People who film holidays, walks and houses want a camera that flies, holds its place by itself and fits a shoulder bag. For them we need a foldable GPS camera quadcopter. We build it for a large electronics manufacturer that sells it under its own name and reopens our price every year. The cost must therefore be able to fall after launch, and no bought part should tie us to one maker.

The pilot is a beginner. The aircraft must hold its position by satellite outdoors and without satellites indoors, and its nose must be recognisable at dusk. The film must stay level and free of rotor shake. Unfolding and changing the battery are done by hand, with no tools and no loose pieces. The battery charges through the manufacturer's 5 V Micro-USB cable.

| Need | Target or limit |
|---|---|
| Volume | 50,000 a year |
| Price ex works | 60 euros, falling 3% a year |
| Take-off mass | 332 g |
| Hover | 25 min, 39 W at 7.4 V |
| Thrust | twice the weight |
| Stowed, propellers on | 230 × 130 × 85 mm |
| Horizon held level | at 25° lean, forward or sideways |
| View | level to straight down in hover |
| Control and video range | 1 km in the open |
| Weather | dry, 0 to 35 °C |
| Battery safety | IEC 62133-2 |

The designer's answer:

**What 25 minutes asks of the rotors**

Hovering for 25 min at 39 W takes 16.3 Wh, which is 2,200 mAh at 7.4 V with nothing left over. Two pouch cells in series give that and weigh 82 g.

At 332 g each rotor lifts 0.81 N. With 170 mm rotors the ideal power is 3.15 W each, 12.6 W together. At 40% overall efficiency that is 31 W, plus about 5 W for the electronics, so 36 W. Rotors of 120 mm would shorten the arms, but ideal power rises as the diameter falls: 45 W plus 5 W, or 20 minutes. I take 170 mm. The rotors stand 260 mm apart across and 210 mm fore and aft, which leaves 40 mm between front and rear discs.

Geared brushed motors are cheaper, but their brushes wear and their gears waste power. I choose 1806 outrunners of 1,700 rpm/V, a size that many makers sell, driving the hubs directly. The load case is twice the hover thrust, 1.9 N a rotor at the weight I finally expect. At 60% rotor efficiency and an estimated 5,500 rpm, hover then takes 12 mN m and double thrust 23 mN m. The motor is rated at 22 and peaks at 40, so double thrust is for bursts.

**Folding four arms past each other**

The arms must lie along a body 57 mm wide at the battery. Four upright pivots would be simplest. The front arms can have them: each turns 132° rearward and lies high along the flank. A rear arm on an upright pivot would swing its motor under the shoulder, whose underside is at z 44, while its hub cap reaches z 55. They collide.

So each rear arm turns half a turn about a level axis, slanted 31.5° in plan. It ends pointing forward with the motor hanging down, and its pod clears the shoulder by 3 mm. It folds downward, so thrust presses it against its open stop rather than out of its detent. The rear arms go first, because the front legs sweep through their place.

**Holding the arms open without play**

Thrust does not turn the front pivots; the motor's reaction does, with 0.04 N m at peak. A 33 N spring presses a toothed ring into notches in the arm's eye. At 4.75 mm radius, with 30° flanks and some friction, that holds about 0.12 N m. The notches lie 5° past the stops, so the ring stays on its ramp and keeps pushing the arm against the stop. The same spring keeps the eye seated: 33 N × 7.5 mm, plus 21 N mm from the motor's weight, exceeds the tipping moment of 1.9 N × 132.5 mm by only 7%; a weak spring would let it lift, so a stiffer one is needed.

In the rear, 1.9 N acts 85 mm from the hinge axis, 0.16 N m, which the stop key takes as about 28 N. A hollow 9 mm trunnion carries the arm, and the motor leads run through its bore. Even with all of 1.9 N × 100 mm taken as bending, its stress is 190 N mm / 69 mm³ = 2.8 MPa. ABS breaks at about 40 MPa, so I choose it over dearer carbon tube and filled nylon, but the front arms, notched roots and fatigue are still to be worked out.

**A battery that is also the back**

A pack inside a door needs a second skin. Instead, the pack's top is the rear half of the back, and its tub drops into a bay in the middle frame. Two sprung catches hold it, squeezed by thumb and finger. Six contact blades at 10 A, three a pole, allow 30 A; the peak is 29 A with the electronics, so their heating is to be tested. For safety the case is flame-retardant PC-ABS, the cells can swell into 2 mm of foam, and the board carries fuse and protection; its balancer isn't in the model yet.

The main board hangs under the bay. Dry weather allows open slots, so air enters the belly's front wall and leaves along the chines.

**A level picture**

A fixed camera with electronic steadying costs least, but it crops the picture and cannot look down. A third axis adds a motor for a heading that the aircraft already holds. I use two direct-drive axes, with roll stops at 30° each way and tilt stops at 35° up and 105° down. A 15 g camera 2 mm off its axis needs 0.3 mN m; the motors are rated at 1.2. A zinc weight at the idle end of the yoke balances the tilt motor. Four hollow silicone balls carry the gimbal. I estimate that it swings on them at 12 to 60 Hz, below the rotors' 92 Hz. At 60 Hz about three quarters of the shake would still pass, so the balls must be softer.

The lens takes in 70° from corner to corner. One of 120° would film the front rotor discs, which in hover begin about 45° off its axis, in the upper corners. When the aircraft leans 25° straight forward they come in to about 33° on each side. In a 16:9 picture the 70° lens reaches 31° to each side, so they stay outside by 2°, to be confirmed in flight.

**Finding place, nose and pilot**

The satellite patch looks up through the nose's thin roof, and a flow camera looks down for indoor flight. A lamp shines behind each cheek. The antennas stand in the hollow front legs, clear of boards and battery.

**Tooling for 50,000 a year**

Every plastic piece of our own is injection moulded, mostly in ABS with 1.1 mm walls, 0.9 mm roofs and 0.7 to 1° of draft. Propellers and yoke are PA6-GF30 for strength, detent rings acetal for sliding, windows PC. The idler pin is die-cast and its bearing seat turned. Thread-forming screws save inserts. Front strips, feet, hubs, detent rings and barrel covers each use one design on both sides, which saves tools.

**Leads, assembly and service**

Three 22 AWG cores run inside each arm, with a loop in the nose for the front fold. On each board, signal leads that are wired differently have plugs with different numbers of ways.

The arms are built first, with motors and leads. The belly takes the gimbal, video and flow modules and the rear hinges. The middle frame takes lamps, satellite module and front arms, and the upper shell closes over them. The main board goes under the frame, the motor leads are soldered with the belly lying alongside, and four screws close it. Propellers and battery come last. The same four screws open it for service, but a new arm needs soldering.

**Check against the brief**

- Volume: not shown yet. All plastic pieces of our own come from moulds, but the line for 96 screws and 12 soldered motor wires an aircraft has still to be planned.
- Price: not costed, nor is the 3% yearly fall; a priced parts list must come before the moulds. ABS arms, shared tools, thread-forming screws and catalogue motors, cells and bearings serve it.
- Mass 332 g: missed. I estimate 376 g plus 14 g of leads. Before moulds are ordered, the aircraft must lose 58 g, which is over a third of all our plastic and will cost stiffness; walls of 1.1 mm are already near the thinnest that ABS fills, so a weight list has to show what else can shrink or go. If that falls short, I order no moulds unless the buyer accepts 390 g, 45 W and 22 min to empty.
- Hover power 39 W: missed. At 390 g it is 16 W ideal / 0.4 + 5 W = 45 W. At 332 g it would be 36 W, if the thrust stand confirms the 40%.
- Hover time 25 min: missed. 16.3 Wh lasts 22 min to empty, nearer 20 with a reserve. At 36 W it would last 27 min to empty.
- Twice the weight: to be tested on a thrust stand; it needs slightly more than the motors' rated torque.
- Stowed size: met, about 203 × 118 × 76 mm with the blades laid along the arms.
- Level at 25° lean: the stops allow it, with 30° in roll and 35° in tilt; how steadily it is held is to be tested.
- Straight down: met, with 15° to spare.
- Rotor shake: not kept out well enough yet; to be tested with softer balls.
- Position holding, lamps at dusk and 1 km range: to be tested.
- Folding and battery change by hand: drawn without tools or loose pieces; the force on arms and catches, and the catches' life, are to be tested. The rear arms swing below the belly, so the aircraft must be lifted to fold it.
- USB charging: not there yet. The case has the window, but the board still needs its socket, its balancer and a charger from 5 V to 8.4 V, then a test.
- 0 to 35 °C: to be tested. I estimate 83 °C on the main board at the motors' rated current. The cells, 7 mm above, bear about 60 °C, so their temperature must be worked out and a heat shield added if needed.
- IEC 62133-2: to be tested.
- No single source: not yet met. Cells, bearings and clips are standard sizes; the motors' bell threads, the gimbal motors, the modules and the battery's connectors need a second maker.

Two more weak spots remain. When the aircraft leans steeply forward and to one side at once, a front rotor disc still enters an upper corner of the picture. That stays open: it takes a narrower lens, or the buyer's word that cropping those shots will do. And no crash load has been worked out for the arms. A beginner will crash, and an arm cracked unseen could fail in a later flight above someone's head, so that load must be worked out before any weight is taken from the arms, and moulded arms must come through a drop test uncracked before release; stronger roots would add weight. The model has none of these changes yet: it is still the 390 g aircraft, with arms not sized for a crash.

design.py (build123d, millimetres) builds the pieces and their assembly, and ends with product, the parts list, where each made piece names the folder of its shop programs. Its other words: bodies: what moves as one, the first standing still; joins: how the copies of a body hold; joints: a tree, each at 0 in the pose drawn; after: joints that move first; holds_by: the pair that keeps a setting, or hand, or load; lifted: off the floor for this move; stops: copies that meet at the end of a range; followers: pushed along until they touch; springs: their two ends; cables: drawn only; order: each copy with the way it comes from, and how far; show: about six seconds of the product at work; comes_out: pulls right out; limbs: a latch, tab or flap that bends as part of its piece; yearly: how many are made in a year; spec: the ratings, loads, sizes and flows of such a product; drives: what moves each axis; tools: tool points with their payload; balances: it walks, flies, swims or balances. Part 1 of 3:

FILE: design.py
"""Folding GPS camera quadcopter: x to the right as seen from ahead, y toward the tail, z up from the floor."""
from functools import cache
from math import atan2, cos, degrees, hypot, radians, sin, sqrt, tan

from build123d import *


# ---------------------------------------------------------------- mouldings and screws
WALL, DRAFT, LOW_DRAFT, GAP = 1.1, 1, 0.7, 0.1
SKIN = 0.9                                               # roofs, and the tub that lies inside the bay
BLEND, ROOT_BLEND = 0.55, 0.4                            # inside radii between walls, and at the roots of bosses
SHUT_OFF = 3                                             # degrees by which the edges of a notch lean, where the mould's halves meet
GATE_ROOM = 0.6                                          # between a gate's flat and the next piece, for what is left of the gate
TINY, SMALL, LARGE = 1.4, 1.7, 2.0                       # thread-forming screws
PILOT = {TINY: 1.1, SMALL: 1.35, LARGE: 1.6}
CLEAR = {TINY: 1.6, SMALL: 1.9, LARGE: 2.2}
BOSS = {TINY: 3.2, SMALL: 3.6, LARGE: 4.2}
WELL = {TINY: 3.1, SMALL: 3.6, LARGE: 4.2}               # room for the head

# ---------------------------------------------------------------- axes
ROTOR_X, ROTOR_Y = 130, 105
FRONT_L, FRONT_SWEEP, FRONT_FOLD = 125, -42, 132
REAR_L, REAR_SWEEP, REAR_FOLD, FLIP_Z = 100, 27, 180, 29.5
PIVOT = (ROTOR_X - FRONT_L * cos(radians(FRONT_SWEEP)), -ROTOR_Y - FRONT_L * sin(radians(FRONT_SWEEP)))
KNUCKLE = (ROTOR_X - REAR_L * cos(radians(REAR_SWEEP)), ROTOR_Y - REAR_L * sin(radians(REAR_SWEEP)))
FLIP_SLANT = (REAR_SWEEP - 90) / 2                       # halves the angle between the open and the folded arm
GIMBAL_AT, ROLL_RANGE, TILT_RANGE = (0, -67, 22), 30, (-35, 105)

# ---------------------------------------------------------------- body
BELLY_Z, CHINE_Z, SEAM_Z, CHIN_Z, RIM_Z = 11, 20, 40, 44, 56.5
HALF_W, NOSE_Y, BULKHEAD_Y, BAY_Y, TAIL_Y, FLANK_Y, CHIN_END = 28.5, -72, -33, 3.5, 95, -11.5, -6.2
NOSE_CORNER, CHEEK, SHOULDER = (23.5, NOSE_Y), (41.8, -58.5), (46, -15)
WAIST, HIP, TAIL = (HALF_W, -14, 8), (HALF_W, 52.5, 520), (22.6, TAIL_Y, 5)
CHIN = [(-75, 50.5), (-65, 45.4), (-50, CHIN_Z), (20, CHIN_Z)]      # underside of the nose: y, z
# The back: y, crown z, spine half width, crown's rise, spine's step, z at the flank, drop to the shoulder
BACK = [(-72.5, 59.6, 23.1, 0.2, 0.15, 58.2, 0.1), (-48.5, 64.7, 22.2, 0.45, 1.2, 60.7, 0.1),
        (-24.5, 68.0, 21.3, 0.55, 1.8, 62.2, 0.6), (-0.5, 69.7, 20.4, 0.6, 2.0, 63.5, 1.4),
        (23.5, 70.1, 19.5, 0.6, 2.0, 63.9, 1.7), (47.5, 69.4, 18.4, 0.55, 1.9, 63.2, 1.7),
        (71.5, 68.1, 16.5, 0.6, 1.8, 61.7, 1.7), (95.5, 66.2, 13.9, 0.8, 1.7, 60.2, 1.7)]
STEP_W, SHOULDER_FALL = 2.2, 0.09
SIDE_BEVEL = [(45.8, -15, 58.1), (41.6, -58.5, 57), (42.3, -13, 60.6)]
CHEEK_BEVEL = [(41.7, -58.5, 57), (23.5, -71.8, 58.3), (38, -56, 59.4)]
NOSE_BEVEL = [(0, -71.8, 58.6), (20, -71.8, 58.6), (0, -70.5, 59.9)]
TAIL_BEVEL = [(0, TAIL_Y, 64.8), (20, TAIL_Y, 64.8), (0, TAIL_Y - 1.5, 66.3)]
NOSE_COVER, COVER_LEDGE = (26, -37, -2.5, 8), 1.3                   # width, from y to y, corner radius
COVER_GATE = (0, -33.5, 65)                                         # the end of the pip under the cover, where it is fed
LAMP = [(1.8, 56.0, 0.6), (1.8, 53.2, 0.6), (10.8, 47.4, 2), (18.8, 46.9, 1.5), (19.3, 54.4, 0.6)]  # along the cheek, z
LAMP_BOARD, LAMP_AT, LAMP_SEAT, LAMP_LEAD = (13, 7, 1.0), (11.5, 51.5, -6), -WALL - 0.1, -1.9
SHELL_SCREW, SHELL_MEET = (32, -48), 52                             # beside the gimbal, where a driver reaches it
BELLY_SCREWS, BELLY_MEET = [(18, -18), (9, 87)], 34
WIRE_WAY = (9, -22, 12)                                             # x, y, diameter: the leads and their plugs pass
FLOOR_SLOT, FLOOR_PITCH, FLOOR_ROWS, FLOOR_WINDOW = (6.8, 24), 8.4, (18, 44, 70), (0, -6.5, 17, 13, 3)       # lighten the middle frame's floor
SKID, SKID_D, PAD_D, PAD_T = (11, 71), 9.4, 8, 2
VENT, VENT_PITCH, VENT_ROWS = (1.8, 9), 4.4, (9, 21, 33)
CHINE_VENT, CHINE_VENT_AT, CHINE_VENTS = 4, (24, 19), 12            # length, middle and number of the outlets beside the main board
INLET, INLET_Z, INLETS = 7, 33.5, 5                                 # in the front wall, level with the main board

# ---------------------------------------------------------------- boards and modules
MAIN_BOARD, MAIN_Y, MAIN_Z = (48, 63, 1.0), 19.5, 35                # parts hang below it; the drives' half bridges and shunts lie on it
SOCKET, SOCKET_AT, SOCKET_EAR, EAR_T, PLUG_H, BLADE_PITCH, BLADE_H = (5, 16), (20.5, 36), 11.5, 1, 8, 2.5, 5.5
SOCKET_SCREWS = [(SOCKET_AT[0], SOCKET_AT[1] + side * SOCKET_EAR) for side in (1, -1)]     # through the ears, which take the battery's push
MAIN_SCREWS = [(12.5, -8.5), (-12.5, -8.5), (-20.5, 47.5), *SOCKET_SCREWS]
GIMBAL_BOARD, GIMBAL_BOARD_AT, GIMBAL_BOARD_SCREWS = (28, 26, 1.0), (0, -15, 16.2), [(-11, -10), (11, 10)]
VIDEO, VIDEO_AT, VIDEO_SCREW = (36, 38, 0.8), (0, 21, 17), (15, 16)
SPREADER_T, VIDEO_LIFT = 0.6, 1.2
FLOW, FLOW_AT, FLOW_SCREW, FLOW_LENS = (22, 12, 0.8), (0, 53, 17), 8.5, 7
GNSS, GNSS_AT, GNSS_SCREW, PATCH = (32, 24, 1.0), (0, -43, 54.5), 13.5, (20, 20, 4)
# Connectors, in each board's own coordinates: x, y, turn
MOTOR_PADS, PHASE_PITCH = [(-15.5, -23, 0), (-12, 28, 180), (15.5, -23, 0), (12, 28, 180)], 2.5     # three plated holes each
MAIN_PLUGS = {"gnss": (0, -28.5, 0, 6), "gimbal": (15.5, -7, 0, 3), "right lamp": (-5.6, -23.2, 0, 2), "left lamp": (5.6, -23.2, 0, 2),
              "flow": (0, 28.5, 0, 4), "video": (0.5, 22.7, 0, 5)}                # JST SH; on each board, leads that are wired differently differ in their number of ways
GIMBAL_PLUGS = {"roll": (-1.5, -10, 0, 6), "tilt": (8.6, -10, 0, 6), "sensor": (-9, 10, 0, 4), "main": (-0.5, 10, 0, 3)}
AERIAL_AT = (21, 5)                                                               # U.FL socket
SIGNAL_PLUG = (2.9, 6.3)                                                          # mated

# ---------------------------------------------------------------- battery
BAY_WALL, CASE_WALL, TUB_WALL, TUB_Z, TUB_TOP = 1.2, 1.4, SKIN, 41.2, 57.8
TUB_LEAD, BAY_LEAD = (1, 1.5), (0.5, 1)                             # chamfers on the tub's foot and the bay's rim
CELL, CELL_Y, LINER_T = (34, 76, 8), 45.3, 2                        # 803476 pouch; the stack may swell by a tenth into its foam liner
PACK_BOARD, PACK_Y, PACK_Z, PACK_CORNER = (44, 70, 0.8), 40.5, 61, 4
PACK_SCREWS = [(x, y) for y in (19, 53) for x in (-20, 20)]         # beside the cells: each holds tub, board and top together
TAIL_SCREWS, TAIL_MEET, PLUG_SEAT = [(-15, 87), (15, 87)], 59.5, 45.6
PACK_PINS, PACK_PIN_D = [(-20, 57), (20, 57)], 1.4                  # locate the board while it is wired
CELL_PADS = [(x, 73) for x in (-8, -14, 8)]                         # minus, tap, plus
OUTPUT_PADS = [(20, SOCKET_AT[1] + side * 1.5 * BLADE_PITCH) for side in (-1, 1)]    # plus, minus
USB, USB_RECESS, USB_Z = (8.4, 3.4), (11.4, 7.4, 0.5), 63.2         # window for a Micro-USB B socket, and room for its plug
USB_NOTCH = (11, 0.6, 1)                                            # in the board's edge, under the socket's flared mouth: width, depth, radius
BUTTON = [(4.7, -5, 0.6), (6.8, -2, 0.6), (3.2, 5.2, 0.8)]
BUTTON_Y, BUTTON_TOP, BUTTON_SEAT, BUTTON_TRAVEL, SWITCH_H = 36.5, 69.9, 68.1, 0.25, 1.5
BUTTON_PLAY = 0.4                                                   # it lies on the switch, so that the lid can never hold it pressed
BUTTON_FLANGE = BUTTON_SEAT - BUTTON_PLAY
LIGHTS, LIGHT_W = [(52, 2.2), (56.6, 3.2), (62.6, 4.4), (70.2, 5.2)], 1.9   # y, length
LATCH_Y, LEAF_W, LEAF_ROOT, GRIP_W, GRIP_X, GRIP_Z = 35, 16, 43, 11, 29.5, (59.9, 62.2)
HOOK_W, HOOK_Z, HOOK_CATCH, CATCH_SWING, LEAF_T = 8, (52.4, 55), 0.7, 5.5, 1.5    # 2 to 4 N on each grip frees it

# ---------------------------------------------------------------- arms and hinges
POD_R, POD_BLEND, SCOOP_SLOPE = 12.5, 7, 0.92
FRONT_W, FRONT_BOTTOM, FRONT_TOP, FRONT_RISE, FRONT_POD = 15, 43.3, 56, 3.5, 53
EYE_BOTTOM, EYE_FLOOR, EYE_BORE, STEP_FROM, STEP_TO = 45.6, 51.2, 12, 16, 39
FRONT_SOLE = [(-20, EYE_BOTTOM), (17, EYE_BOTTOM), (20, FRONT_BOTTOM), (145, FRONT_BOTTOM)]
FRONT_STRIP_SCREWS = [(12.5, EYE_BOTTOM), (55, FRONT_BOTTOM), (100, FRONT_BOTTOM)]
BRACE_FROM, BRACE_PITCH, BRACES, BRACE_SLANT, BRACE_T, BRACE_Z = 43.75, 11.25, 6, 48, 0.8, 47.6     # zigzag ribs against twisting, and one more under the step
REAR_W, REAR_BOTTOM, REAR_TOP, REAR_POD, REAR_POD_BOTTOM, REAR_WALL = 8.4, 21, 38, 32, 18, 1.15
REAR_SOLE = [(-30, 23), (7, 23), (13, REAR_BOTTOM), (REAR_L - 18, REAR_BOTTOM), (REAR_L - 12, REAR_POD_BOTTOM), (120, REAR_POD_BOTTOM)]
REAR_STRIP_SCREWS, REAR_STRIP_Y, REAR_LEDGE = (22, 62), -1.4, 35
STRIP_T, STRIP_WELL, STRIP_SEAT, POD_SCREW_Y = 1.0, 1.4, 2.5, 9.2
LEG_TOP, LEG_END, LEG_LEAN, FOOT_T = (17, 9), (12, 6.6), (4.6, -8.6), 2.2   # sections: across, along the arm
ANTENNA = (4, 28, 0.6)
PIN_D, PIN_END_D, RUN, POST_TOP, SHIM_T = 7, 6.4, 0.2, 54.2, 0.5
OPEN_STOP, BUTTRESS = (7, 12), (1.5, 7)                             # along the open front arm, clear of the folded arm's leads
TOOTH_H, TOOTH_TIP, FRONT_RAMP, REAR_RAMP = 0.7, 2.5, 15, 12        # half the tip and the flanks in degrees of turn; the flanks rise at 30 degrees
# A notch lies past its stop. The ring turns through its play on the keys and stays on the ramp, so it presses the arm against the stop.
PAST_STOP, RING_PLAY = 5, 0.8
RIDES = [TOOTH_H * (PAST_STOP - RING_PLAY) / ramp for ramp in (FRONT_RAMP, REAR_RAMP)]
RING_D, RING_T, RING_TRACK, RING_Z = 11.6, 1.5, (3.7, 5.8), EYE_FLOOR + GAP + RIDES[0]
SKIRT_BORE, SKIRT_Z, KEY_HALF, KEY_H = 9.7, 53.7, 25, 3             # the shell's skirt is the eye's upper bearing, and its slots key the ring
RING_GATE = 48                                                      # the flats for its gate lie between keys and teeth
SPRING_WIRE, REAR_SPRING_WIRE, SPRING_COILS = 1.0, 1.1, 2
SPRING_D, SPRING_FREE, SPRING_SEAT = 9.4, 10.5, 59                  # 33 N as fitted, which keeps the eye seated under twice the hovering thrust
SPRING_L = SPRING_SEAT - RING_Z - RING_T
BARREL_D, BEARING_L, POCKET_D, SPLINE = 17, 11.5, 14.6, (6.1, 2.4)  # the three splines that key the rear ring: inner radius, width
TRUNNION_D, TRUNNION_BORE, TRUNNION_L, FLATS, FLATS_FROM = 9, 4, 28, (3.7, 4), 20     # unequal flats take the cam one way only
CAM_D, CAM_AT, CAM_T, CLIP = 14.2, 21, 4.4, (7, 14, 0.9, 5.84)      # the DIN 6799 clip's groove, diameter, thickness and mouth
CLIP_TURNS, GROOVE_FLATS = (45, 135), 6.05                          # the sides from which the clips are pushed on, and the groove's width where their mouths pass
CAM_TRACKS, REAR_RING_T = {0: (6.05, 7.1), 180: (4.65, 5.75)}, 2.6  # each tooth has a track of its own, with a notch for each end of the half turn
REAR_RING_AT = CAM_AT - GAP - RIDES[1]
REAR_SPRING_D, REAR_SPRING_FREE, REAR_SPRING_L = 11.8, 11.5, REAR_RING_AT - REAR_RING_T - BEARING_L      # 26 N as fitted
LUG, TRACK = (7, 4, 4), (5.7, 7.3)                                  # the stop key's reach, width and length; its track's radii
FLANGE = (-11.5, 12.5, 1.4)                                         # across the hinge's axis, and its thickness
SHELF_Z, SHELF_END, SHELF_SCREWS = (20.9, 23.6), 34.6, [(9.5, 22), (-7.2, 31.5)]     # across and along the hinge's axis

# ---------------------------------------------------------------- motors and propellers
BELL_D, BELL_H, BASE_D, BASE_T, MOTOR_PCD, SHAFT_D = 23, 14, 21, 3, 12, 2
HUB_SCREW_Y, BLADE_PIVOT, POST_D, EYE_D, EYE_T = 7.5, 6.3, 3.6, 8, 2.8
HUB_D, HUB_H, CAP_T, CAP = 22.4, 3.6, 2.0, (10.8, 5.3)
CAP_Z = HUB_H + EYE_T + 2 * GAP
# Blade, at even steps from its pivot: chord, offset, pitch, thickness
BLADE_FROM, BLADE_STEP = 2.5, 9.5
BLADE = [(5.4, 0, 0, 2.1, 1.3), (11, -0.6, 19, 1.6, 1.7), (18, -2, 22, 1.3, 1.7), (19.8, -2.3, 19, 1.2, 1.8), (18.6, -2, 16, 1.1, 2.0),
         (16.6, -1.5, 13, 1.05, 2.2), (14.3, -1.2, 11, 1.0, 2.4), (11.6, -1.3, 10, 0.95, 2.6), (5.5, -2.6, 9, 0.9, 2.6)]
BLADE_EDGE, BLADE_NOSE, CAMBER = 0.75, 1.8, 0.04                    # both edges close in an ellipse: its thickness and length
BLADE_SWING = (-112, 104)                                           # a blade swings freely until its root meets the cap's web

# ---------------------------------------------------------------- gimbal, about the crossing of its axes
CAMERA_R, CAMERA_HALF, LENS_X, LENS_D, LENS_Y, LENS_RING_T = 11.5, 14, -3, 17.2, -13.4, 1.8
RIB_R, RIB_PITCH, RIB_COUNT = 12.6, 3.8, 6
RIB_X = [(k - (RIB_COUNT - 1) / 2) * RIB_PITCH for k in range(RIB_COUNT)]
CASE_SCREWS, SENSOR_BOARD = [(-8.4, 7), (8.4, -7)], (20.2, 17.4, 0.8)
CHEEK_X, CHEEK_T, COVER_END, COVER_TAIL, COVER_SLOPE, KNOB_D, KNOB_X = 14.4, 3, 25.2, 18.2, 11, 9.5, 26.4
CHEEK_WINDOW = (4, 8.6, 68)                                         # radii and half angle
BAR_Y, BAR_HALF, COVER_SCREW_Y = (13.9, 16.9), 6.4, 10.6
CUP_D, CUP_Y, CUP_FLOOR, PLATE, PLATE_Y = 21.4, 18.8, 3, (40, 26, WALL), 26.5
DAMPER_X, DAMPER_Z = 15.5, (-6, 11)
DAMPERS = [(x, z) for x in (-DAMPER_X, DAMPER_X) for z in DAMPER_Z]
# Hollow balls of 30 Shore A: the gimbal swings on them at 12 to 60 Hz, and the rotors hover at about 90 Hz
DAMPER_D, DAMPER_WALL, DAMPER_BORE, DAMPER_NECK, DAMPER_STEM, DAMPER_BARB, DAMPER_TAIL = 8.4, 0.6, 4, 5.4, 3.2, 0.7, (1.6, 7)
ROLL_STOP, ROLL_LUG = (4.2, 6.4, 1.3), 15                           # the mount's open ring: radii, height; half the yoke's lug in degrees
FINGER = (4.4, BAR_HALF, 2.4)                                       # the yoke's two tilt stops: from z to z, width
GIMBAL_MOTOR_D, GIMBAL_MOTOR_H, EAR_R, OUTPUT_D, OUTPUT_L, OUTPUT_FLAT = 12.8, 6, 8, 3, 6.4, 1
IDLER_D, IDLER_BORE, IDLER_BEARING, IDLER_X = 4, 2.2, (7, 2), -13.1     # MR74 bearing
IDLER_SHOULDER, WEIGHT = 4.8, (9.6, 2, 4.5)                         # the weight that balances the tilt motor: radius, set-back, height
GLASS_T, DOME_R = 0.6, 14.8                                         # an even wall, so that the dome is no lens
CABLE_R = 8.2
IDLER_SEAT, IDLER_LEAD = IDLER_D - 0.02, (0.3, 0.5)                 # a turned sliding seat, the floating end of the tilt axis, and its chamfer
IDLER_STEP, IDLER_STEP_D = GAP - (CHEEK_X + CHEEK_T + IDLER_X), IDLER_SHOULDER - 0.24
IDLER_TIP = IDLER_STEP - GAP - IDLER_BEARING[1] - 0.4

# ---------------------------------------------------------------- places
FRONT_PLACE = Pos(*PIVOT) * Rot(0, 0, FRONT_SWEEP)
REAR_PLACE = Pos(*KNUCKLE) * Rot(0, 0, REAR_SWEEP)
INWARD = Vector(-cos(radians(FLIP_SLANT)), -sin(radians(FLIP_SLANT)))
HINGE = Location(Plane((*KNUCKLE, FLIP_Z), x_dir=(-INWARD.Y, INWARD.X, 0), z_dir=INWARD))   # y up, z into the body
TRUNNION = REAR_PLACE.inverse() * HINGE
ALONG_CHEEK = (Vector(CHEEK) - Vector(NOSE_CORNER)).normalized()
LAMP_PLACE = Location(Plane(NOSE_CORNER, x_dir=ALONG_CHEEK, z_dir=(ALONG_CHEEK.Y, -ALONG_CHEEK.X, 0)))  # y up, z outward
GIMBAL = Pos(*GIMBAL_AT)
SIDEWAYS = Location(Plane.YZ)                            # z along the tilt axis, x to the tail, y up
REARWARD = Location(Plane((0, 0, 0), x_dir=(-1, 0, 0), z_dir=(0, 1, 0)))   # z along the roll axis, y up
OVER = Rot(0, 180, 0)


# ================================================================ drawing aids
def across(place):
    """The same place on the left side."""
    p = Plane(place)
    return Location(Plane((-p.origin.X, p.origin.Y, p.origin.Z), x_dir=(p.x_dir.X, -p.x_dir.Y, -p.x_dir.Z), z_dir=(-p.z_dir.X, p.z_dir.Y, p.z_dir.Z)))


def pair(*places):
    return [*places, *map(across, places)]


def at(place, x=0, y=0, z=0):
    return (place * Pos(x, y, z)).position


def both(half):
    """An outline from its right half, listed from nose to tail."""
    return [*half, *((-p[0], *p[1:]) for p in reversed(half))]


def oblong(x0, x1, y0, y1, r=0):
    return [(x0, y0, r), (x1, y0, r), (x1, y1, r), (x0, y1, r)]


def pad(x, y, w, l, r=0):
    return oblong(x - w / 2, x + w / 2, y - l / 2, y + l / 2, r)


def rim(points, inset=0, z=0):
    """A closed outline through corners (x, y, radius), anticlockwise, moved inward by inset."""
    spots, corners = [Vector(p[0], p[1], z) for p in points], []
    for k, p in enumerate(points):
        a, b = (spots[k] - spots[k - 1]).normalized(), (spots[(k + 1) % len(spots)] - spots[k]).normalized()
        turn = atan2(a.cross(b).Z, a.dot(b))
        inward = Vector(-a.Y - b.Y, a.X + b.X).normalized()
        corner, hand = spots[k] + inward * (inset / cos(turn / 2)), 1 if turn > 0 else -1
        r = max(p[2] - hand * inset, 0.2) if len(p) > 2 and p[2] else 0
        reach = r * tan(abs(turn) / 2)
        corners.append((corner - a * reach, corner + inward * (hand * r * (1 / cos(turn / 2) - 1)), corner + b * reach))
    edges = []
    for (start, middle, end), following in zip(corners, corners[1:] + corners[:1]):
        if (end - start).length > 1e-5:
            edges.append(Edge.make_three_point_arc(start, middle, end))
        if (following[0] - end).length > 1e-5:
            edges.append(Edge.make_line(end, following[0]))
    return Wire(edges)


def stack(*levels):
    """A ruled loft through levels (z, outline, inset)."""
    return Solid.make_loft([rim(points, inset, z) for z, points, inset in levels], ruled=True)


def prism(points, z0, z1, inset=0, draft=0):
    """An outline extruded from z0 to z1; draft narrows it on the way."""
    if not draft:
        return Solid.extrude(Face(rim(points, inset, z0)), (0, 0, z1 - z0))
    return stack((z0, points, inset), (z1, points, inset + abs(z1 - z0) * tan(radians(draft))))


def peg(x, y, z0, z1, d, draft=0):
    """A boss or hole from its root z0 to its end z1, where it is d across."""
    plane, h = Plane((x, y, z0), z_dir=(0, 0, 1 if z1 > z0 else -1)), abs(z1 - z0)
    return Solid.make_cone(d / 2 + h * tan(radians(draft)), d / 2, h, plane) if draft else Solid.make_cylinder(d / 2, h, plane)


def pilot(x, y, mouth, end, screw):
    """The cored hole for a thread-forming screw; it has its size at half its depth."""
    return peg(x, y, mouth, end, PILOT[screw] - lean(abs(end - mouth), LOW_DRAFT), LOW_DRAFT)


def turned(profile, arc=360):
    """A profile (r, z) revolved about z."""
    return Solid.revolve(Face(Wire.make_polygon([(r, 0, z) for r, z in profile])), arc, Axis.Z)


def tube(outer, bore, z0, z1):
    return turned([(bore / 2, z0), (outer / 2, z0), (outer / 2, z1), (bore / 2, z1)])


def under(line, lift=0, plane=Plane.XZ):
    """All that lies under a line of (along, z), raised by lift."""
    corners = [(line[0][0], -60), (line[-1][0], -60), *reversed(line)]
    return Solid.extrude(plane.offset(-80) * Face(rim(corners, -lift)), plane.z_dir * 160)


def slope(points, wall=0):
    """The plane through three points, facing up, sunk by wall."""
    a, b, c = map(Vector, points)
    normal = (b - a).cross(c - a)
    return Plane(a, z_dir=normal if normal.Z > 0 else -normal).offset(-wall)


def flipped(shape):
    return shape.mirror(Plane.YZ)


def twins(*shapes):
    return [*shapes, *map(flipped, shapes)]


def mirrored(make):
    with BuildPart() as piece:
        add(make())
        mirror(about=Plane.YZ, mode=Mode.REPLACE)
    return piece.part


def lean(height, draft=DRAFT):
    return height * tan(radians(draft))


def creases(shape, way, where=lambda p: True):
    """The edges at which faces meet at an angle, chosen by their middles: way 1 gives inside corners, -1 outside ones."""
    sides = {}
    for face in shape.faces():
        for edge in face.edges():
            if edge.length > 1e-3 and where(edge @ 0.5):
                sides.setdefault(edge, []).append((face.normal_at(edge @ 0.5), edge % 0.5))
    return [edge for edge, (a, *b) in sides.items() if b and way * b[0][0].cross(a[0]).dot(a[1]) > sin(radians(10))]


def blended(room, where, r=BLEND):
    """A room with its edges rounded, which are the inside corners of the piece round it."""
    room = room.solid()
    return room.fillet(r, creases(room, -1, where))


def round_about(spots, reach, z0, z1):
    """Chooses what lies within reach of one of the spots in plan, from z0 to z1."""
    return lambda p: z0 - GAP / 2 < p.Z < z1 + GAP / 2 and any(hypot(p.X - x, p.Y - y) < reach for x, y, *_ in spots)


def sector(inner, outer, half, z0, z1):
    """A piece of a ring, half degrees to each side of x."""
    return turned([(inner, z0), (outer, z0), (outer, z1), (inner, z1)], 2 * half).rotate(Axis.Z, -half)


def wedge(half):
    return [(r * cos(radians(a)), r * sin(radians(a))) for r, a in ((2, -half), (9, -half), (9, half), (2, half))]


def tooth(z, track, ramp, angle):
    """A detent's tooth or notch under a face at z, between the radii of its track. Its flanks are helical, and bear along their length."""
    flanks = stack((z - TOOTH_H, wedge(TOOTH_TIP), 0), (z + GAP, wedge(TOOTH_TIP + ramp * (TOOTH_H + GAP) / TOOTH_H), 0))
    return (flanks & tube(2 * track[1], 2 * track[0], z - 2, z + 2)).rotate(Axis.Z, angle)


# ================================================================ the body's skin
PLAN = both([(22, BULKHEAD_Y, 2.5), WAIST, HIP, TAIL])
KEEL = both([(19.6, BULKHEAD_Y + 1, 2), (21, -14, 8), (21, 52.5, 400), (17, TAIL_Y - 6, 5)])
NOSE_SIDE = [(*NOSE_CORNER, 4), (*CHEEK, 3.5), (*SHOULDER, 4)]
NOSE_PLAN = both([*NOSE_SIDE, (29.8, 8.5), (27.2, 11.8), (22.5, BAY_Y)])
CHIN_PLAN = both([*NOSE_SIDE, (39.5, CHIN_END + WALL + GAP, 3)])
PACK_FRONT = [(22.4, BAY_Y + 0.2), (HALF_W, 14.4)]
PACK_PLAN = both([*PACK_FRONT, HIP, TAIL])
TUB_PLAN = both([*((x, y, 5) for x, y in PACK_FRONT), HIP, TAIL])
SEAM_INSET = lean(RIM_Z - SEAM_Z)


@cache
def back(wall=0, shoulders=False):
    """All that lies under the back: the crowned spine, its steps and the sloping strips beside it."""
    sections = []
    for y, crown, spine, rise, step, flank, drop in BACK:
        valley = (spine + STEP_W, crown - rise - step)
        fall = (valley[1] - flank) / (HALF_W - valley[0])
        line = [(spine - 0.3 * wall, crown - rise - wall), (valley[0] - 0.5 * wall, valley[1] - 1.1 * wall)]
        if not shoulders:
            line += [(HALF_W + 1, flank - fall - 1.15 * wall)]
        elif wall:
            line += [(HALF_W - wall, flank - drop - 0.9 * wall), (48, flank - drop - SHOULDER_FALL * (48 - HALF_W) - wall)]
        else:
            line += [(HALF_W, flank), (HALF_W + 0.3, flank - drop), (48, flank - drop - SHOULDER_FALL * (48 - HALF_W))]
        right = [Vector(x, y, z) for x, z in (*line, (line[-1][0], 30))]
        corners = [*right, *(Vector(-p.X, y, p.Z) for p in reversed(right))]
        sections.append(Wire([*(Edge.make_line(a, b) for a, b in zip(corners, corners[1:])),
                              Edge.make_three_point_arc(corners[-1], (0, y, crown - wall), corners[0])]))
    return Solid.make_loft(sections)


@cache
def nose(wall=0):
    roof = wall * SKIN / WALL
    with BuildPart() as body:
        add(prism(NOSE_PLAN, SEAM_Z, 72, wall - 0.1, LOW_DRAFT))
        add(back(roof, True), mode=Mode.INTERSECT)
        for bevel in (SIDE_BEVEL, CHEEK_BEVEL):
            for side in (1, -1):
                split(bisect_by=slope([(side * x, y, z) for x, y, z in bevel], roof), keep=Keep.BOTTOM)
        split(bisect_by=slope(NOSE_BEVEL, roof), keep=Keep.BOTTOM)
    return body.part


def skirt_gap(grow=0):
    """Where the skirt is cut away on the right: from the open front arm's face round to the tail."""
    edge = [tuple((FRONT_PLACE * Pos(s, -FRONT_W / 2 - GAP)).position)[:2] for s in (-6, 40)]
    return prism([*edge, (70, 20), (15, 20), (15, edge[0][1])], RIM_Z + grow, SEAM_Z - 10, -grow, -SHUT_OFF).fuse(
        prism(oblong(-1, 20, -2, 20), SEAM_Z - 10, RIM_Z + grow)).clean()


def lamp_opening(inset=0, z0=-1.5, z1=30):
    """Drawn straight ahead through the slanted cheek."""
    ahead = Vector(-ALONG_CHEEK.Y / ALONG_CHEEK.X, 0, 1)
    return Solid.extrude(Face(rim(LAMP, inset)).moved(Pos(ahead * z0)), ahead * (z1 - z0))


def screw_tube(x, y, floor, top):
    """The tube that leads a shell screw up to its boss, its well and its hole."""
    return (peg(x, y, floor, top, WELL[LARGE] + 2 * SKIN + GAP, LOW_DRAFT),
            [peg(x, y, floor - 4, top - WALL, WELL[LARGE], LOW_DRAFT), peg(x, y, top - 2, top + 1, CLEAR[LARGE])])


def cover_plan(inset=0):
    width, y0, y1, r = NOSE_COVER
    return prism(oblong(-width / 2, width / 2, y0, y1, r), 60, 72, inset)


def make_upper_shell():
    with BuildPart() as shell:
        add(nose())
        room = blended(nose(WALL), lambda p: p.Z > SKIRT_Z and p.Y < BAY_Y).cut(cover_plan(-WALL).cut(back(WALL + SKIN)))
        add([room, under(CHIN, plane=Plane.YZ), *twins(skirt_gap()), *twins(lamp_opening().moved(LAMP_PLACE))], mode=Mode.SUBTRACT)
        add([cover_plan().cut(back(WALL)), cover_plan(COVER_LEDGE)], mode=Mode.SUBTRACT)
        # Bosses, and over each pivot the spring's seat with a slotted skirt in the arm's eye and four ribs over it
        eye, stem, bore, over = EYE_BORE / 2, BOSS[LARGE] / 2 + 0.2, SKIRT_BORE / 2, FRONT_TOP + GAP
        seat = turned([(0, POST_TOP), (stem, POST_TOP), (stem + 0.08, SPRING_SEAT), (bore - 0.07, SPRING_SEAT), (bore, SKIRT_Z), (eye - 0.3, SKIRT_Z), (eye - 0.08, SKIRT_Z + 0.5),
                       (eye + 0.04, 66), (0, 66)])
        ribs = [prism(oblong(eye - 0.5, eye + 1.2, -0.45, 0.45), over, 66, 0, -LOW_DRAFT).rotate(Axis.Z, 45 + 90 * k) for k in range(4)]
        slots = [sector(bore - 0.5, eye + 0.5, KEY_HALF + RING_PLAY, SKIRT_Z - 1, over + 0.6).rotate(Axis.Z, a) for a in (0, 180)]
        add([boss & nose(WALL / 2) for boss in twins(seat.cut(*slots).fuse(*ribs).moved(Pos(*PIVOT)), peg(*SHELL_SCREW, 72, SHELL_MEET, BOSS[LARGE], DRAFT))])
        add(twins(pilot(*PIVOT, POST_TOP, SPRING_SEAT + 0.75, LARGE), pilot(*SHELL_SCREW, SHELL_MEET, SHELL_MEET + 6.5, LARGE)), mode=Mode.SUBTRACT)
    return shell.part


def make_nose_cover():
    with BuildPart() as cover:
        add(cover_plan(2 * GAP))
        add(back(), mode=Mode.INTERSECT)
        add(back(WALL), mode=Mode.SUBTRACT)
        add(peg(*COVER_GATE[:2], 72, COVER_GATE[2], 2.2, DRAFT) & back(WALL / 2))
    return cover.part


def make_lamp_window_right():
    with BuildPart() as window:
        add(prism(LAMP, LAMP_SEAT, -0.05, GAP).moved(Pos(-LAMP_SEAT * ALONG_CHEEK.Y / ALONG_CHEEK.X, 0)) & lamp_opening(GAP))
        add(prism([(1.4, 53.2), (10.8, 48.2), (20.4, 48.2), (20.4, 54), (1.4, 55.6)], LAMP_SEAT - 1.3, LAMP_SEAT))       # rests behind the wall
        add(stack((LAMP_SEAT - 1.4, [(5, 54.2, 0.3), (11.4, 49.6, 0.6), (18.4, 49.6, 0.6), (18.4, 53, 0.6)], 0),
                  (LAMP_SEAT - 0.2, [(9, 53, 0.2), (12, 51, 0.3), (16, 51, 0.3), (16, 52.4, 0.3)], 0)), mode=Mode.SUBTRACT)   # facets that spread the light
    return window.part


def make_lamp_window_left():
    return mirrored(make_lamp_window_right)


def tray(wall=0):
    """The middle frame's tray, which is the battery's bay behind the shoulders."""
    return prism(PLAN, RIM_Z + 1, SEAM_Z + wall, wall * BAY_WALL / WALL - lean(1), DRAFT)


def latch_window():
    return prism(pad(40, LATCH_Y, 2 * (40 - 26.2), HOOK_W + 1), HOOK_Z[0] - 0.4, HOOK_Z[1] + 2 * GAP)


def make_middle_frame():
    floor = CHIN_Z + WALL
    with BuildPart() as chin:
        add(prism(CHIN_PLAN, SEAM_Z + 1, 55, WALL + GAP))
        add(under(CHIN, WALL, Plane.YZ), mode=Mode.INTERSECT)
        add(under(CHIN, 0, Plane.YZ), mode=Mode.SUBTRACT)
    with BuildPart() as frame:
        add(tray())
        split(bisect_by=Plane.XY.offset(RIM_Z), keep=Keep.BOTTOM)
        add(under([(-40, floor), (CHIN_END - 0.2, floor), (CHIN_END, 60), (100, 60)], plane=Plane.YZ), mode=Mode.INTERSECT)
        add(chin.part)
        fillet(creases(frame.part, 1, lambda p: p.Z < CHIN_Z + GAP), BLEND)
        partition = prism(oblong(-30, 30, BAY_Y - WALL, BAY_Y), RIM_Z + 2, SEAM_Z, 0.05 + lean(2, LOW_DRAFT), -LOW_DRAFT)     # the bay's front wall
        add([blended(room, lambda p: p.Z < RIM_Z) for room in tray(WALL).cut(partition).solids()], mode=Mode.SUBTRACT)
        mouth = stack((RIM_Z - BAY_LEAD[1], PLAN, BAY_WALL + GAP), (RIM_Z, PLAN, BAY_WALL - BAY_LEAD[0]))
        add([mouth & prism(oblong(-40, 40, *span), 50, 60) for span in ((BAY_Y + 9, LATCH_Y - LEAF_W / 2), (LATCH_Y + LEAF_W / 2, 100))], mode=Mode.SUBTRACT)     # full wall over the hooks
        add(twins(prism(oblong(HALF_W - WALL - 0.1, HALF_W + 0.2, FLANK_Y, CHIN_END + 0.5), floor - 0.5, RIM_Z, 0, LOW_DRAFT)))     # closes the arm's pocket
        r, end = PIN_D / 2, PIN_END_D / 2
        post = turned([(0, floor - 0.5), (r + lean(6, LOW_DRAFT), floor - 0.5), (r, EYE_FLOOR - 0.4), (end, EYE_FLOOR), (end - 0.03, POST_TOP - 0.5), (end - 0.5, POST_TOP), (0, POST_TOP)]).moved(Pos(*PIVOT))
        face, (near, far), (rib, deep) = -FRONT_W / 2, OPEN_STOP, BUTTRESS                 # the open arm's stop, with two buttresses
        stop = prism([(near, face), (near, face - deep), (near + rib, face - deep), (near + rib, face - 1.6), (far - rib, face - 1.6), (far - rib, face - deep), (far, face - deep), (far, face)],
                     floor - 0.5, FRONT_TOP - 1, 0, LOW_DRAFT).moved(FRONT_PLACE)
        rest = prism(oblong(HALF_W - 0.8, PIVOT[0] - FRONT_W / 2 + lean(RIM_Z - 3 - FRONT_BOTTOM), 1, 6), RIM_Z - 2.5, RIM_Z)
        add(twins(post, stop, rest))
        fillet(creases(frame.part, 1, round_about(both([tuple(stop.center())]), 6, floor, FRONT_TOP - 2)), ROOT_BLEND)
        holes = [peg(*PIVOT, CHIN_Z - 1, POST_TOP - 5, WELL[LARGE], LOW_DRAFT), peg(*PIVOT, CHIN_Z, POST_TOP + 1, CLEAR[LARGE])]
        boss, bores = screw_tube(*SHELL_SCREW, floor - 0.5, SHELL_MEET)
        add(twins(boss))
        holes += bores
        for x, y in BELLY_SCREWS:
            add(twins(peg(x, y, SEAM_Z + 0.5, BELLY_MEET, BOSS[LARGE], DRAFT)))
            holes.append(pilot(x, y, BELLY_MEET, SEAM_Z + 0.4, LARGE))
        for x, y in MAIN_SCREWS:
            z = MAIN_Z + EAR_T * ((x, y) in SOCKET_SCREWS)
            add(peg(x, y, SEAM_Z + 0.5, z, BOSS[SMALL], DRAFT))
            add(pilot(x, y, z, SEAM_Z + 0.2, SMALL), mode=Mode.SUBTRACT)
        add(twins(peg(GNSS_SCREW, GNSS_AT[1], floor - 0.5, GNSS_AT[2], BOSS[SMALL], DRAFT)))
        holes.append(pilot(GNSS_SCREW, GNSS_AT[1], GNSS_AT[2], GNSS_AT[2] - 6, SMALL))
        fillet(creases(frame.part, 1, round_about([*both(BELLY_SCREWS), *MAIN_SCREWS], WELL[LARGE], SEAM_Z, SEAM_Z)), ROOT_BLEND)
        fillet(creases(frame.part, 1, round_about(both([SHELL_SCREW, (GNSS_SCREW, GNSS_AT[1])]), WELL[LARGE], floor, floor + 0.5)), ROOT_BLEND)
        for y0, y1, inset in ((-10, 44, WALL + GAP), (60, 78, WALL + 2 * GAP + FLANGE[2])):      # lips: in the lower shell, behind the hinge blocks
            lip = prism(PLAN, SEAM_Z - 1.5, SEAM_Z + 0.5, SEAM_INSET + inset).cut(prism(PLAN, SEAM_Z - 2, SEAM_Z + 1, SEAM_INSET + inset + 1))
            add(lip & prism(oblong(-40, 40, y0, y1), 30, 50))
        (x, z, depth), (width, height, thick) = LAMP_AT, LAMP_BOARD                        # each lamp board slides down into two slotted posts
        upright = Pos(at(LAMP_PLACE, x, 0, depth + thick / 2)) * Rot(0, 0, degrees(atan2(ALONG_CHEEK.Y, ALONG_CHEEK.X)))
        slot = stack((z - height / 2, pad(0, 0, width, thick), -0.03), (z + 1.2, pad(0, 0, width, thick), -GAP), (z + 2, pad(0, 0, width, thick), -0.4))
        for side in (1, -1):
            holder = prism(pad(side * width / 2, 0, 2.8, thick + 2.4), z + 2, CHIN_Z, 0, -LOW_DRAFT).cut(slot)
            add(twins(holder.moved(upright).cut(under(CHIN, WALL / 2, Plane.YZ))))
        add(twins(*holes, latch_window(), peg(*WIRE_WAY[:2], SEAM_Z - 1, SEAM_Z + 2, WIRE_WAY[2])), mode=Mode.SUBTRACT)
        add([prism(pad(*SOCKET_AT, *SOCKET, 0.5), SEAM_Z - 1, SEAM_Z + 2, -0.3), prism(pad(*FLOOR_WINDOW), SEAM_Z - 1, SEAM_Z + 2)], mode=Mode.SUBTRACT)
        with BuildSketch(Plane.XY.offset(SEAM_Z - 1)):
            with Locations(*((0, y) for y in FLOOR_ROWS)), GridLocations(FLOOR_PITCH, 0, 4, 1):
                RectangleRounded(*FLOOR_SLOT, 1.5)
        extrude(amount=3, mode=Mode.SUBTRACT)
    return frame.part


def hull(wall=0, top=SEAM_Z):
    inset = SEAM_INSET + wall
    return stack((top, PLAN, inset - lean(top - SEAM_Z)), (CHINE_Z + 0.3 * wall, PLAN, inset + lean(SEAM_Z - CHINE_Z - 0.3 * wall)), (BELLY_Z + wall, KEEL, 0.75 * wall))


def hinge_slot(grow=0):
    r = BARREL_D / 2 + 0.3
    return prism(both([(r - lean(r, SHUT_OFF), -r, r - 0.2), (r + lean(15, SHUT_OFF), 15)]), 3, 29, -grow).moved(HINGE) & prism(oblong(21.6, 40, 50, 90), 0, 50)


def bulkhead_holes():
    """For the dampers' stems, two slots through which the gimbal's plugs pass, and the inlets for cooling air."""
    end = BULKHEAD_Y - GIMBAL_AT[1] + 3
    holes = [*(peg(x, z, 10, end, DAMPER_STEM) for x, z in DAMPERS), *(prism(pad(x, 1.5, 4, 9, 1.5), 10, end) for x in (-CABLE_R, CABLE_R)),
             *(prism(pad((k - (INLETS - 1) / 2) * VENT_PITCH, INLET_Z - GIMBAL_AT[2], VENT[0], INLET, 0.8), 10, end) for k in range(INLETS))]
    return [hole.moved(GIMBAL * REARWARD) for hole in holes]


def shelf_seats(face):
    """Where the screws pass the underside (0) or the top (1) of the hinge block's tapered shelf."""
    return [(HINGE * Pos(t, SHELF_Z[face] - FLIP_Z + (2 * face - 1) * lean(SHELF_END - s, LOW_DRAFT), s)).position for t, s in SHELF_SCREWS]


def belly_bosses():
    """x, y, top and screw of each boss on the lower shell's floor."""
    return [*((side * p.X, p.Y, p.Z, LARGE) for side in (1, -1) for p in shelf_seats(0)),
            *((x, GIMBAL_BOARD_AT[1] + y, GIMBAL_BOARD_AT[2], SMALL) for x, y in GIMBAL_BOARD_SCREWS),
            *((i * VIDEO_SCREW[0], VIDEO_AT[1] + k * VIDEO_SCREW[1], VIDEO_AT[2], SMALL) for i in (1, -1) for k in (1, -1)),
            *((i * FLOW_SCREW, FLOW_AT[1], FLOW_AT[2], TINY) for i in (1, -1))]


def make_lower_shell():
    with BuildPart() as shell:
        add(hull())
        add(twins(peg(*SKID, BELLY_Z + 0.5, PAD_T, SKID_D, 5)))
        fillet(creases(shell.part, 1), BLEND)
        bosses, holes = [], twins(blended(peg(*SKID, BELLY_Z + 2, PAD_T + WALL, SKID_D - 1.9, 5), lambda p: p.Z < BELLY_Z))
        for x, y in BELLY_SCREWS:
            boss, bores = screw_tube(x, y, BELLY_Z, BELLY_MEET)
            bosses += twins(boss)
            holes += twins(*bores)
        for x, y, z, d in belly_bosses():
            bosses.append(peg(x, y, BELLY_Z, z, BOSS[d], DRAFT))
            holes.append(pilot(x, y, z, max(z - 6, BELLY_Z + WALL), d))
        add(blended(hull(WALL, SEAM_Z + 1).cut(*bosses), lambda p: p.Z < CHINE_Z - 3, ROOT_BLEND), mode=Mode.SUBTRACT)
        add([*holes, *twins(hinge_slot()), *bulkhead_holes(), peg(*FLOW_AT[:2], BELLY_Z - 1, BELLY_Z + 2, FLOW_LENS + 0.6)], mode=Mode.SUBTRACT)
        with BuildSketch(Plane.XY.offset(BELLY_Z - 1)):
            with Locations(*((0, y) for y in VENT_ROWS)), GridLocations(VENT_PITCH, 0, 6, 1):
                SlotOverall(VENT[1], VENT[0], rotation=90)
        extrude(amount=3, mode=Mode.SUBTRACT)
        with BuildSketch(Plane.XY.offset(BELLY_Z)):
            with Locations(*((side * CHINE_VENT_AT[0], CHINE_VENT_AT[1]) for side in (1, -1))), GridLocations(0, VENT_PITCH, 1, CHINE_VENTS):
                SlotOverall(CHINE_VENT, VENT[0])
        extrude(amount=CHINE_Z - BELLY_Z + 1, mode=Mode.SUBTRACT)
    return shell.part


# ================================================================ battery
@cache
def pack(wall=0):
    roof = wall * SKIN / WALL
    with BuildPart() as body:
        add(prism(PACK_PLAN, RIM_Z - bool(wall), 72, wall * CASE_WALL / WALL, LOW_DRAFT))
        add(back(roof), mode=Mode.INTERSECT)
        split(bisect_by=slope(TAIL_BEVEL, roof), keep=Keep.BOTTOM)
    return body.part


def grip_notch():
    return prism(oblong(26, 50, LATCH_Y - GRIP_W / 2 - 0.2, LATCH_Y + GRIP_W / 2 + 0.2), GRIP_Z[1] + 0.2, RIM_Z - 1, 0, -SHUT_OFF)


def usb_window():
    window, recess = prism(pad(0, USB_Z, *USB, 0.8), -20, BAY_Y + CASE_WALL + 0.7), prism(pad(0, USB_Z, *USB_RECESS[:2], 1.5), -20, BAY_Y + 0.2 + USB_RECESS[2])
    return window.fuse(recess).moved(REARWARD)


def pack_posts():
    """x, y and top of each hollow post of the tub, and the level at which the top's boss begins."""
    return [*((x, y, PACK_Z, PACK_Z + PACK_BOARD[2]) for x, y in PACK_SCREWS), *((x, y, TAIL_MEET, TAIL_MEET) for x, y in TAIL_SCREWS)]


def make_battery_top():
    button = [(x, BUTTON_Y + y, r) for x, y, r in both(BUTTON)]
    with BuildPart() as case:
        add(pack())
        inside = [peg(x, y, 72, z, BOSS[TINY], LOW_DRAFT) for x, y, _, z in pack_posts()]
        room = blended(pack(WALL), lambda p: p.Z > RIM_Z).cut(*inside)
        room = blended(room, round_about(pack_posts(), BOSS[TINY], PACK_Z + 1, 72), ROOT_BLEND)
        add(room.cut(prism(button, BUTTON_SEAT, 72, -1.3)), mode=Mode.SUBTRACT)
        add([pilot(x, y, z, top + 4.3, TINY) for x, y, top, z in pack_posts()], mode=Mode.SUBTRACT)
        add([prism(button, 66, 72, -0.2), *(prism(pad(0, y, LIGHT_W, l, 0.3), 64, 72) for y, l in LIGHTS)], mode=Mode.SUBTRACT)
        add([*twins(grip_notch()), usb_window()], mode=Mode.SUBTRACT)
    return case.part


def tub(wall=0, top=TUB_TOP):
    inset, knee = CASE_WALL + GAP / 2 + wall, TUB_Z + TUB_LEAD[1] + 0.3 * wall
    foot = inset + lean(RIM_Z - knee)
    return stack((TUB_Z + wall, TUB_PLAN, foot + TUB_LEAD[0] * (1 - 0.45 * wall)), (knee, TUB_PLAN, foot), (RIM_Z, TUB_PLAN, inset),
                 (top, TUB_PLAN, inset + lean(top - RIM_Z, -DRAFT if wall else 5)))


def make_battery_tub():
    outer = HALF_W - 0.35 - CASE_WALL                    # the wall's outside at the catch
    catch = outer + CASE_WALL - BAY_WALL + HOOK_CATCH
    with BuildPart() as case:
        add(tub())
        leaves = twins(prism(pad(30, LATCH_Y, 11, LEAF_W + 1), TUB_Z, TUB_TOP + 1).cut(tub(LEAF_T, TUB_TOP + 2)))
        add(blended(tub(TUB_WALL, TUB_TOP + 1), lambda p: p.Z < TUB_Z + TUB_WALL + GAP).cut(*leaves), mode=Mode.SUBTRACT)
        for y in (LATCH_Y - LEAF_W / 2 - 0.5, LATCH_Y + LEAF_W / 2 + 0.5):
            add(twins(prism(pad(26, y, 6, 1.0), LEAF_ROOT, 60, 0, -LOW_DRAFT)), mode=Mode.SUBTRACT)
        for width, section in ((HOOK_W, [(outer - 0.5, HOOK_Z[0]), (outer - 0.1, HOOK_Z[0]), (catch, HOOK_Z[1] - 0.4), (catch, HOOK_Z[1]), (outer - 0.5, HOOK_Z[1])]),
                               (GRIP_W, [(outer - 0.75, RIM_Z + 0.3), (outer + 1.2, RIM_Z + 0.3), (outer + 1.2, GRIP_Z[0] - 0.6), (GRIP_X, GRIP_Z[0], 0.4),
                                         (GRIP_X, GRIP_Z[1], 0.6), (outer - 0.6, GRIP_Z[1])])):
            add(twins(prism(section, -width / 2, width / 2).moved(Pos(0, LATCH_Y) * Location(Plane.XZ))))
        floor = TUB_Z + TUB_WALL / 2
        add([*(peg(x, y, floor, top, WELL[TINY] + 1.9, LOW_DRAFT) for x, y, top, _ in pack_posts()), *(peg(x, y, floor, PLUG_SEAT, BOSS[TINY], DRAFT) for x, y in SOCKET_SCREWS)])
        for x, y in PACK_PINS:
            add([prism(pad(x, y - 0.6, PACK_PIN_D, 3, 0.6), PACK_Z, floor, 0, -LOW_DRAFT), peg(x, y, PACK_Z, PACK_Z + 1.4, PACK_PIN_D - 0.3, 5)])
        add([hole for x, y, top, _ in pack_posts() for hole in (peg(x, y, TUB_Z - 1, top - TUB_WALL, WELL[TINY], LOW_DRAFT), peg(x, y, top - 2, top + 1, CLEAR[TINY]))], mode=Mode.SUBTRACT)
        add([prism(pad(*SOCKET_AT, *SOCKET, 0.5), TUB_Z - 1, TUB_Z + 2, -GAP), *(pilot(x, y, PLUG_SEAT, TUB_Z + TUB_WALL, TINY) for x, y in SOCKET_SCREWS)], mode=Mode.SUBTRACT)
    return case.part

def make_power_button():
    with BuildPart() as button:
        add(prism(both(BUTTON), BUTTON_FLANGE, BUTTON_TOP))
        add(prism(both(BUTTON), BUTTON_FLANGE - 0.9, BUTTON_FLANGE, -1))                  # keeps it in
        add(prism(both(BUTTON), BUTTON_FLANGE - 1, BUTTON_SEAT + 0.3, 1.1), mode=Mode.SUBTRACT)
        add(peg(0, 0, BUTTON_SEAT + 0.5, PACK_Z + PACK_BOARD[2] + SWITCH_H, 1.8, DRAFT))
        with BuildSketch(Plane.XY.offset(BUTTON_TOP)):                                    # the sunk ring and bar under the finger
            Circle(3.3)
            Circle(2.5, mode=Mode.SUBTRACT)
            with Locations((0, 3)):
                Rectangle(3.4, 3, mode=Mode.SUBTRACT)
            with Locations((0, 1.7)):
                Rectangle(1, 3.2)
        extrude(amount=-0.3, mode=Mode.SUBTRACT)
    return button.part


def make_light_guide():
    with BuildPart() as guide:
        add(prism(oblong(-2.4, 2.4, LIGHTS[0][0] - 2.5, LIGHTS[-1][0] + 4, 0.8), 60, 72) & back(SKIN))
        add(back(SKIN + 1), mode=Mode.SUBTRACT)
        for y, l in LIGHTS:
            window = pad(0, y, LIGHT_W, l, 0.3)
            add(stack((PACK_Z + PACK_BOARD[2] + 1.1, window, GAP + 0.06), (66.5, window, GAP), (72, window, GAP)) & back(0.05))
    return guide.part


# ================================================================ arms
def arm_plan(length, width, root):
    """An arm from above: its root, its bar, and the blends into the round pod."""
    half = width / 2
    run = sqrt((POD_R + POD_BLEND) ** 2 - (half + POD_BLEND) ** 2)
    angle = atan2(half + POD_BLEND, run)
    flare = [(length - (POD_R - y * sin(angle)) / cos(angle), y, r) for y, r in ((half, POD_BLEND), (POD_R, POD_R))]
    side = [*flare, (length + POD_R, POD_R, POD_R)]
    return [*root, *((x, -y, r) for x, y, r in side), *reversed(side)]


FRONT_PLAN = arm_plan(FRONT_L, FRONT_W, [(-FRONT_W / 2, FRONT_W / 2, FRONT_W / 2), (-FRONT_W / 2, -FRONT_W / 2, FRONT_W / 2)])
ROOT_RUN = REAR_W / 2 * tan(radians(REAR_SWEEP - FLIP_SLANT))
REAR_PLAN = arm_plan(REAR_L, REAR_W, [(ROOT_RUN, REAR_W / 2, 1.5), (-ROOT_RUN, -REAR_W / 2, 1.0)])
MOTOR_SCREWS = [(MOTOR_PCD / 2 * cos(radians(a)), MOTOR_PCD / 2 * sin(radians(a))) for a in (45, 135, 225, 315)]


def scoop(length, top, wall=0):
    """What is cut from an arm above its pod's rim; with a wall, down to the underside of the motor's deck."""
    r, low = POD_R - 0.4 + 1.2 * wall, top - (BASE_T + wall) * bool(wall)
    return turned([(0, low), (r - 0.1 * bool(wall), low), *([(r, top - 0.4 * wall)] if wall else []), (r + 9 * SCOOP_SLOPE, top + 9 - 0.4 * wall), (0, top + 9)]).moved(Pos(length, 0))


def motor_seat(length, top):
    """The well for the motor's base, with holes for its screws, shaft and leads."""
    deck = top - BASE_T
    well = blended(peg(length, 0, top + 1, deck, BASE_D + 0.4, 3), lambda p: p.Z < deck + GAP)
    return [well, peg(length, 0, deck - 2, deck + 1, 5.5), peg(length - 8.4, 0, deck - 2, deck + 1, 3.4),
            *(peg(length + x, y, deck - 2, deck + 1, CLEAR[LARGE]) for x, y in MOTOR_SCREWS)]


def pod_rim(length, top):
    return peg(length, 0, top, top + 12, 2 * POD_R + 2).cut(prism(oblong(0, length - 7, -9, 9), 0, 80))


@cache
def front_bar(wall=0):
    with BuildPart() as bar:
        add(prism(FRONT_PLAN, FRONT_BOTTOM - bool(wall), 61, wall - lean(bool(wall)), DRAFT))
        split(bisect_by=slope([(0, -FRONT_W / 2, FRONT_TOP + 0.1), (9, -FRONT_W / 2, FRONT_TOP + 0.1), (0, FRONT_W / 2, FRONT_TOP + FRONT_RISE)], wall), keep=Keep.BOTTOM)
        run = (STEP_TO - STEP_FROM) / FRONT_W
        step = [(-15, -10), (STEP_FROM - 2.5 * run, -10), (STEP_TO + 2.5 * run, 10), (-15, 10)]       # passes under the shoulder
        add(prism(step, FRONT_TOP - wall, 62, -wall / 2, -3), mode=Mode.SUBTRACT)
        add(scoop(FRONT_L, FRONT_POD, wall), mode=Mode.SUBTRACT)
        if not wall:
            add(pod_rim(FRONT_L, FRONT_POD), mode=Mode.SUBTRACT)
    return bar.part


def eye_notch(grow=0):
    """Where the leads leave the arm's eye."""
    return prism([(-3, 0), (-4.5, 4.2), (-10, 4.2), (-10, -1)], EYE_BOTTOM - 1, EYE_FLOOR - 1.8 + grow, -grow - GAP, SHUT_OFF)


def pod_bosses(length, top, end, screw):
    """Two screw bosses that stand out from a pod's wall."""
    w = BOSS[screw] + 0.6
    return [prism(pad(length, side * (POD_SCREW_Y + 2), w, w + 5, w / 2 - 0.1), end, top, 0, -DRAFT) for side in (1, -1)]


def braces():
    """One zigzag of ribs from wall to wall; its first leg carries on the step in the arm's top."""
    reach, half = BRACE_PITCH / 2 * tan(radians(BRACE_SLANT)), BRACE_T / 2 / cos(radians(BRACE_SLANT))
    knees = [Vector(STEP_FROM + 1, -FRONT_W / 2), *(Vector(BRACE_FROM + (k - 0.5) * BRACE_PITCH, reach * (-1) ** k) for k in range(BRACES + 1))]
    knees[-1] += (knees[-1] - knees[-2]) * 0.1
    return prism([*((p.X, p.Y - half) for p in knees), *((p.X, p.Y + half) for p in reversed(knees))], BRACE_Z - 1, 62, 0, -LOW_DRAFT)


def make_front_arm_right():
    seat = FRONT_BOTTOM + STRIP_SEAT
    with BuildPart() as arm:
        add(front_bar())
        eye = peg(0, 0, 60, EYE_FLOOR - 1.7, EYE_BORE + 2.3, LOW_DRAFT)
        bosses = [peg(0, 0, 62, z + STRIP_SEAT, BOSS[TINY], DRAFT).moved(Pos(x, 0) * Rot(0, 0, BRACE_SLANT)) for x, z in FRONT_STRIP_SCREWS]
        heels = [prism(pad(FRONT_L - 8, y, 2, 8), seat, FRONT_POD, 0, -DRAFT) for y in (-9.5, 9.5)]       # the leg's plate bears on these
        cells, channel = front_bar(WALL).cut(*bosses).split(Plane.XY.offset(BRACE_Z), Keep.BOTH)
        room = channel.fuse(*(blended(cell, lambda p: p.Z > BRACE_Z + GAP) for cell in cells.cut(eye, braces()).solids()))
        add(room.cut(*heels, *pod_bosses(FRONT_L, FRONT_POD, seat, SMALL)), mode=Mode.SUBTRACT)
        add(under(FRONT_SOLE), mode=Mode.SUBTRACT)
        add([peg(0, 0, 60, EYE_FLOOR, EYE_BORE, LOW_DRAFT), peg(0, 0, 40, 60, PIN_D + RUN)], mode=Mode.SUBTRACT)
        notches = (PAST_STOP - FRONT_SWEEP, -FRONT_SWEEP - FRONT_FOLD - PAST_STOP)      # open and folded
        add([tooth(EYE_FLOOR, (PIN_D / 2 - GAP, RING_TRACK[1] + GAP), FRONT_RAMP, a + side) for a in notches for side in (90, -90)], mode=Mode.SUBTRACT)
        add([eye_notch(), *motor_seat(FRONT_L, FRONT_POD)], mode=Mode.SUBTRACT)
        add([*(pilot(x, 0, z + STRIP_SEAT, z + 8.3, TINY) for x, z in FRONT_STRIP_SCREWS),
             *(pilot(FRONT_L, y, seat, FRONT_POD - BASE_T + GAP, SMALL) for y in (-POD_SCREW_Y, POD_SCREW_Y))], mode=Mode.SUBTRACT)
    return arm.part


def make_front_arm_left():
    return mirrored(make_front_arm_right)


def make_front_strip():
    with BuildPart() as strip:
        add(prism(FRONT_PLAN, 40, 50, WALL + 1.5 * GAP))
        add(under(FRONT_SOLE, STRIP_T), mode=Mode.INTERSECT)
        add([under(FRONT_SOLE), peg(FRONT_L, 0, 40, 50, 2 * (POD_R - WALL) + 0.1), peg(0, 0, 40, 50, PIN_D + RUN + 0.1)], mode=Mode.SUBTRACT)
        add(prism(oblong(FRONT_L - 9.5, 150, -20, 20), 40, 50), mode=Mode.SUBTRACT)
        add([peg(x, 0, z + 0.5, z + STRIP_SEAT, WELL[TINY] + 2 * STRIP_T, 3) for x, z in FRONT_STRIP_SCREWS])
        add([hole for x, z in FRONT_STRIP_SCREWS for hole in (peg(x, 0, 40, z + STRIP_WELL, WELL[TINY]), peg(x, 0, 40, 50, CLEAR[TINY]))], mode=Mode.SUBTRACT)
        with BuildSketch(Plane.XY.offset(40)):           # vents for the motor
            with Locations((FRONT_L - 16.5, 0)), GridLocations(0, 3.2, 1, 3):
                SlotOverall(5, 1.4)
        extrude(amount=10, mode=Mode.SUBTRACT)
    return strip.part


LEG_AXIS = Vector(LEG_LEAN[0], LEG_LEAN[1], FOOT_T - FRONT_BOTTOM)
LEG_X = POD_R - LEG_TOP[1] / 2


def leg_section(share):
    """The leg's outline at a share of its length: its outer side continues the pod's round."""
    w, d = (a + (b - a) * share for a, b in zip(LEG_TOP, LEG_END))
    x, y = LEG_X + LEG_LEAN[0] * share, LEG_LEAN[1] * share
    return [(x - d / 2, y - 0.44 * w, 0.3 * d), (x + 0.28 * d, y - w / 2, 0.32 * d), (x + 0.6 * d, y, 1.25 * d), (x + 0.28 * d, y + w / 2, 0.32 * d), (x - d / 2, y + 0.44 * w, 0.3 * d)]


def leg(wall=0, start=0.0, end=1.0):
    return stack(*((FRONT_BOTTOM + LEG_AXIS.Z * s, leg_section(s), wall) for s in (start, end)))


def along_leg(outline, z0, z1, level=STRIP_WELL, inset=0):
    """An outline at a level over the pod's rim, drawn out from z0 to z1 along the leg, which is the way it leaves its mould."""
    up = LEG_AXIS / LEG_AXIS.Z
    return Solid.extrude(Face(rim(outline, inset, FRONT_BOTTOM + level)).moved(Pos(up * (z0 - level))), up * (z1 - z0))


def leg_wells(grow=0):
    w = WELL[SMALL] + 0.3
    return [along_leg(pad(0, side * (POD_SCREW_Y + 1.5), w, w + 3, w / 2), -1, STRIP_WELL + grow, inset=-grow) for side in (1, -1)]
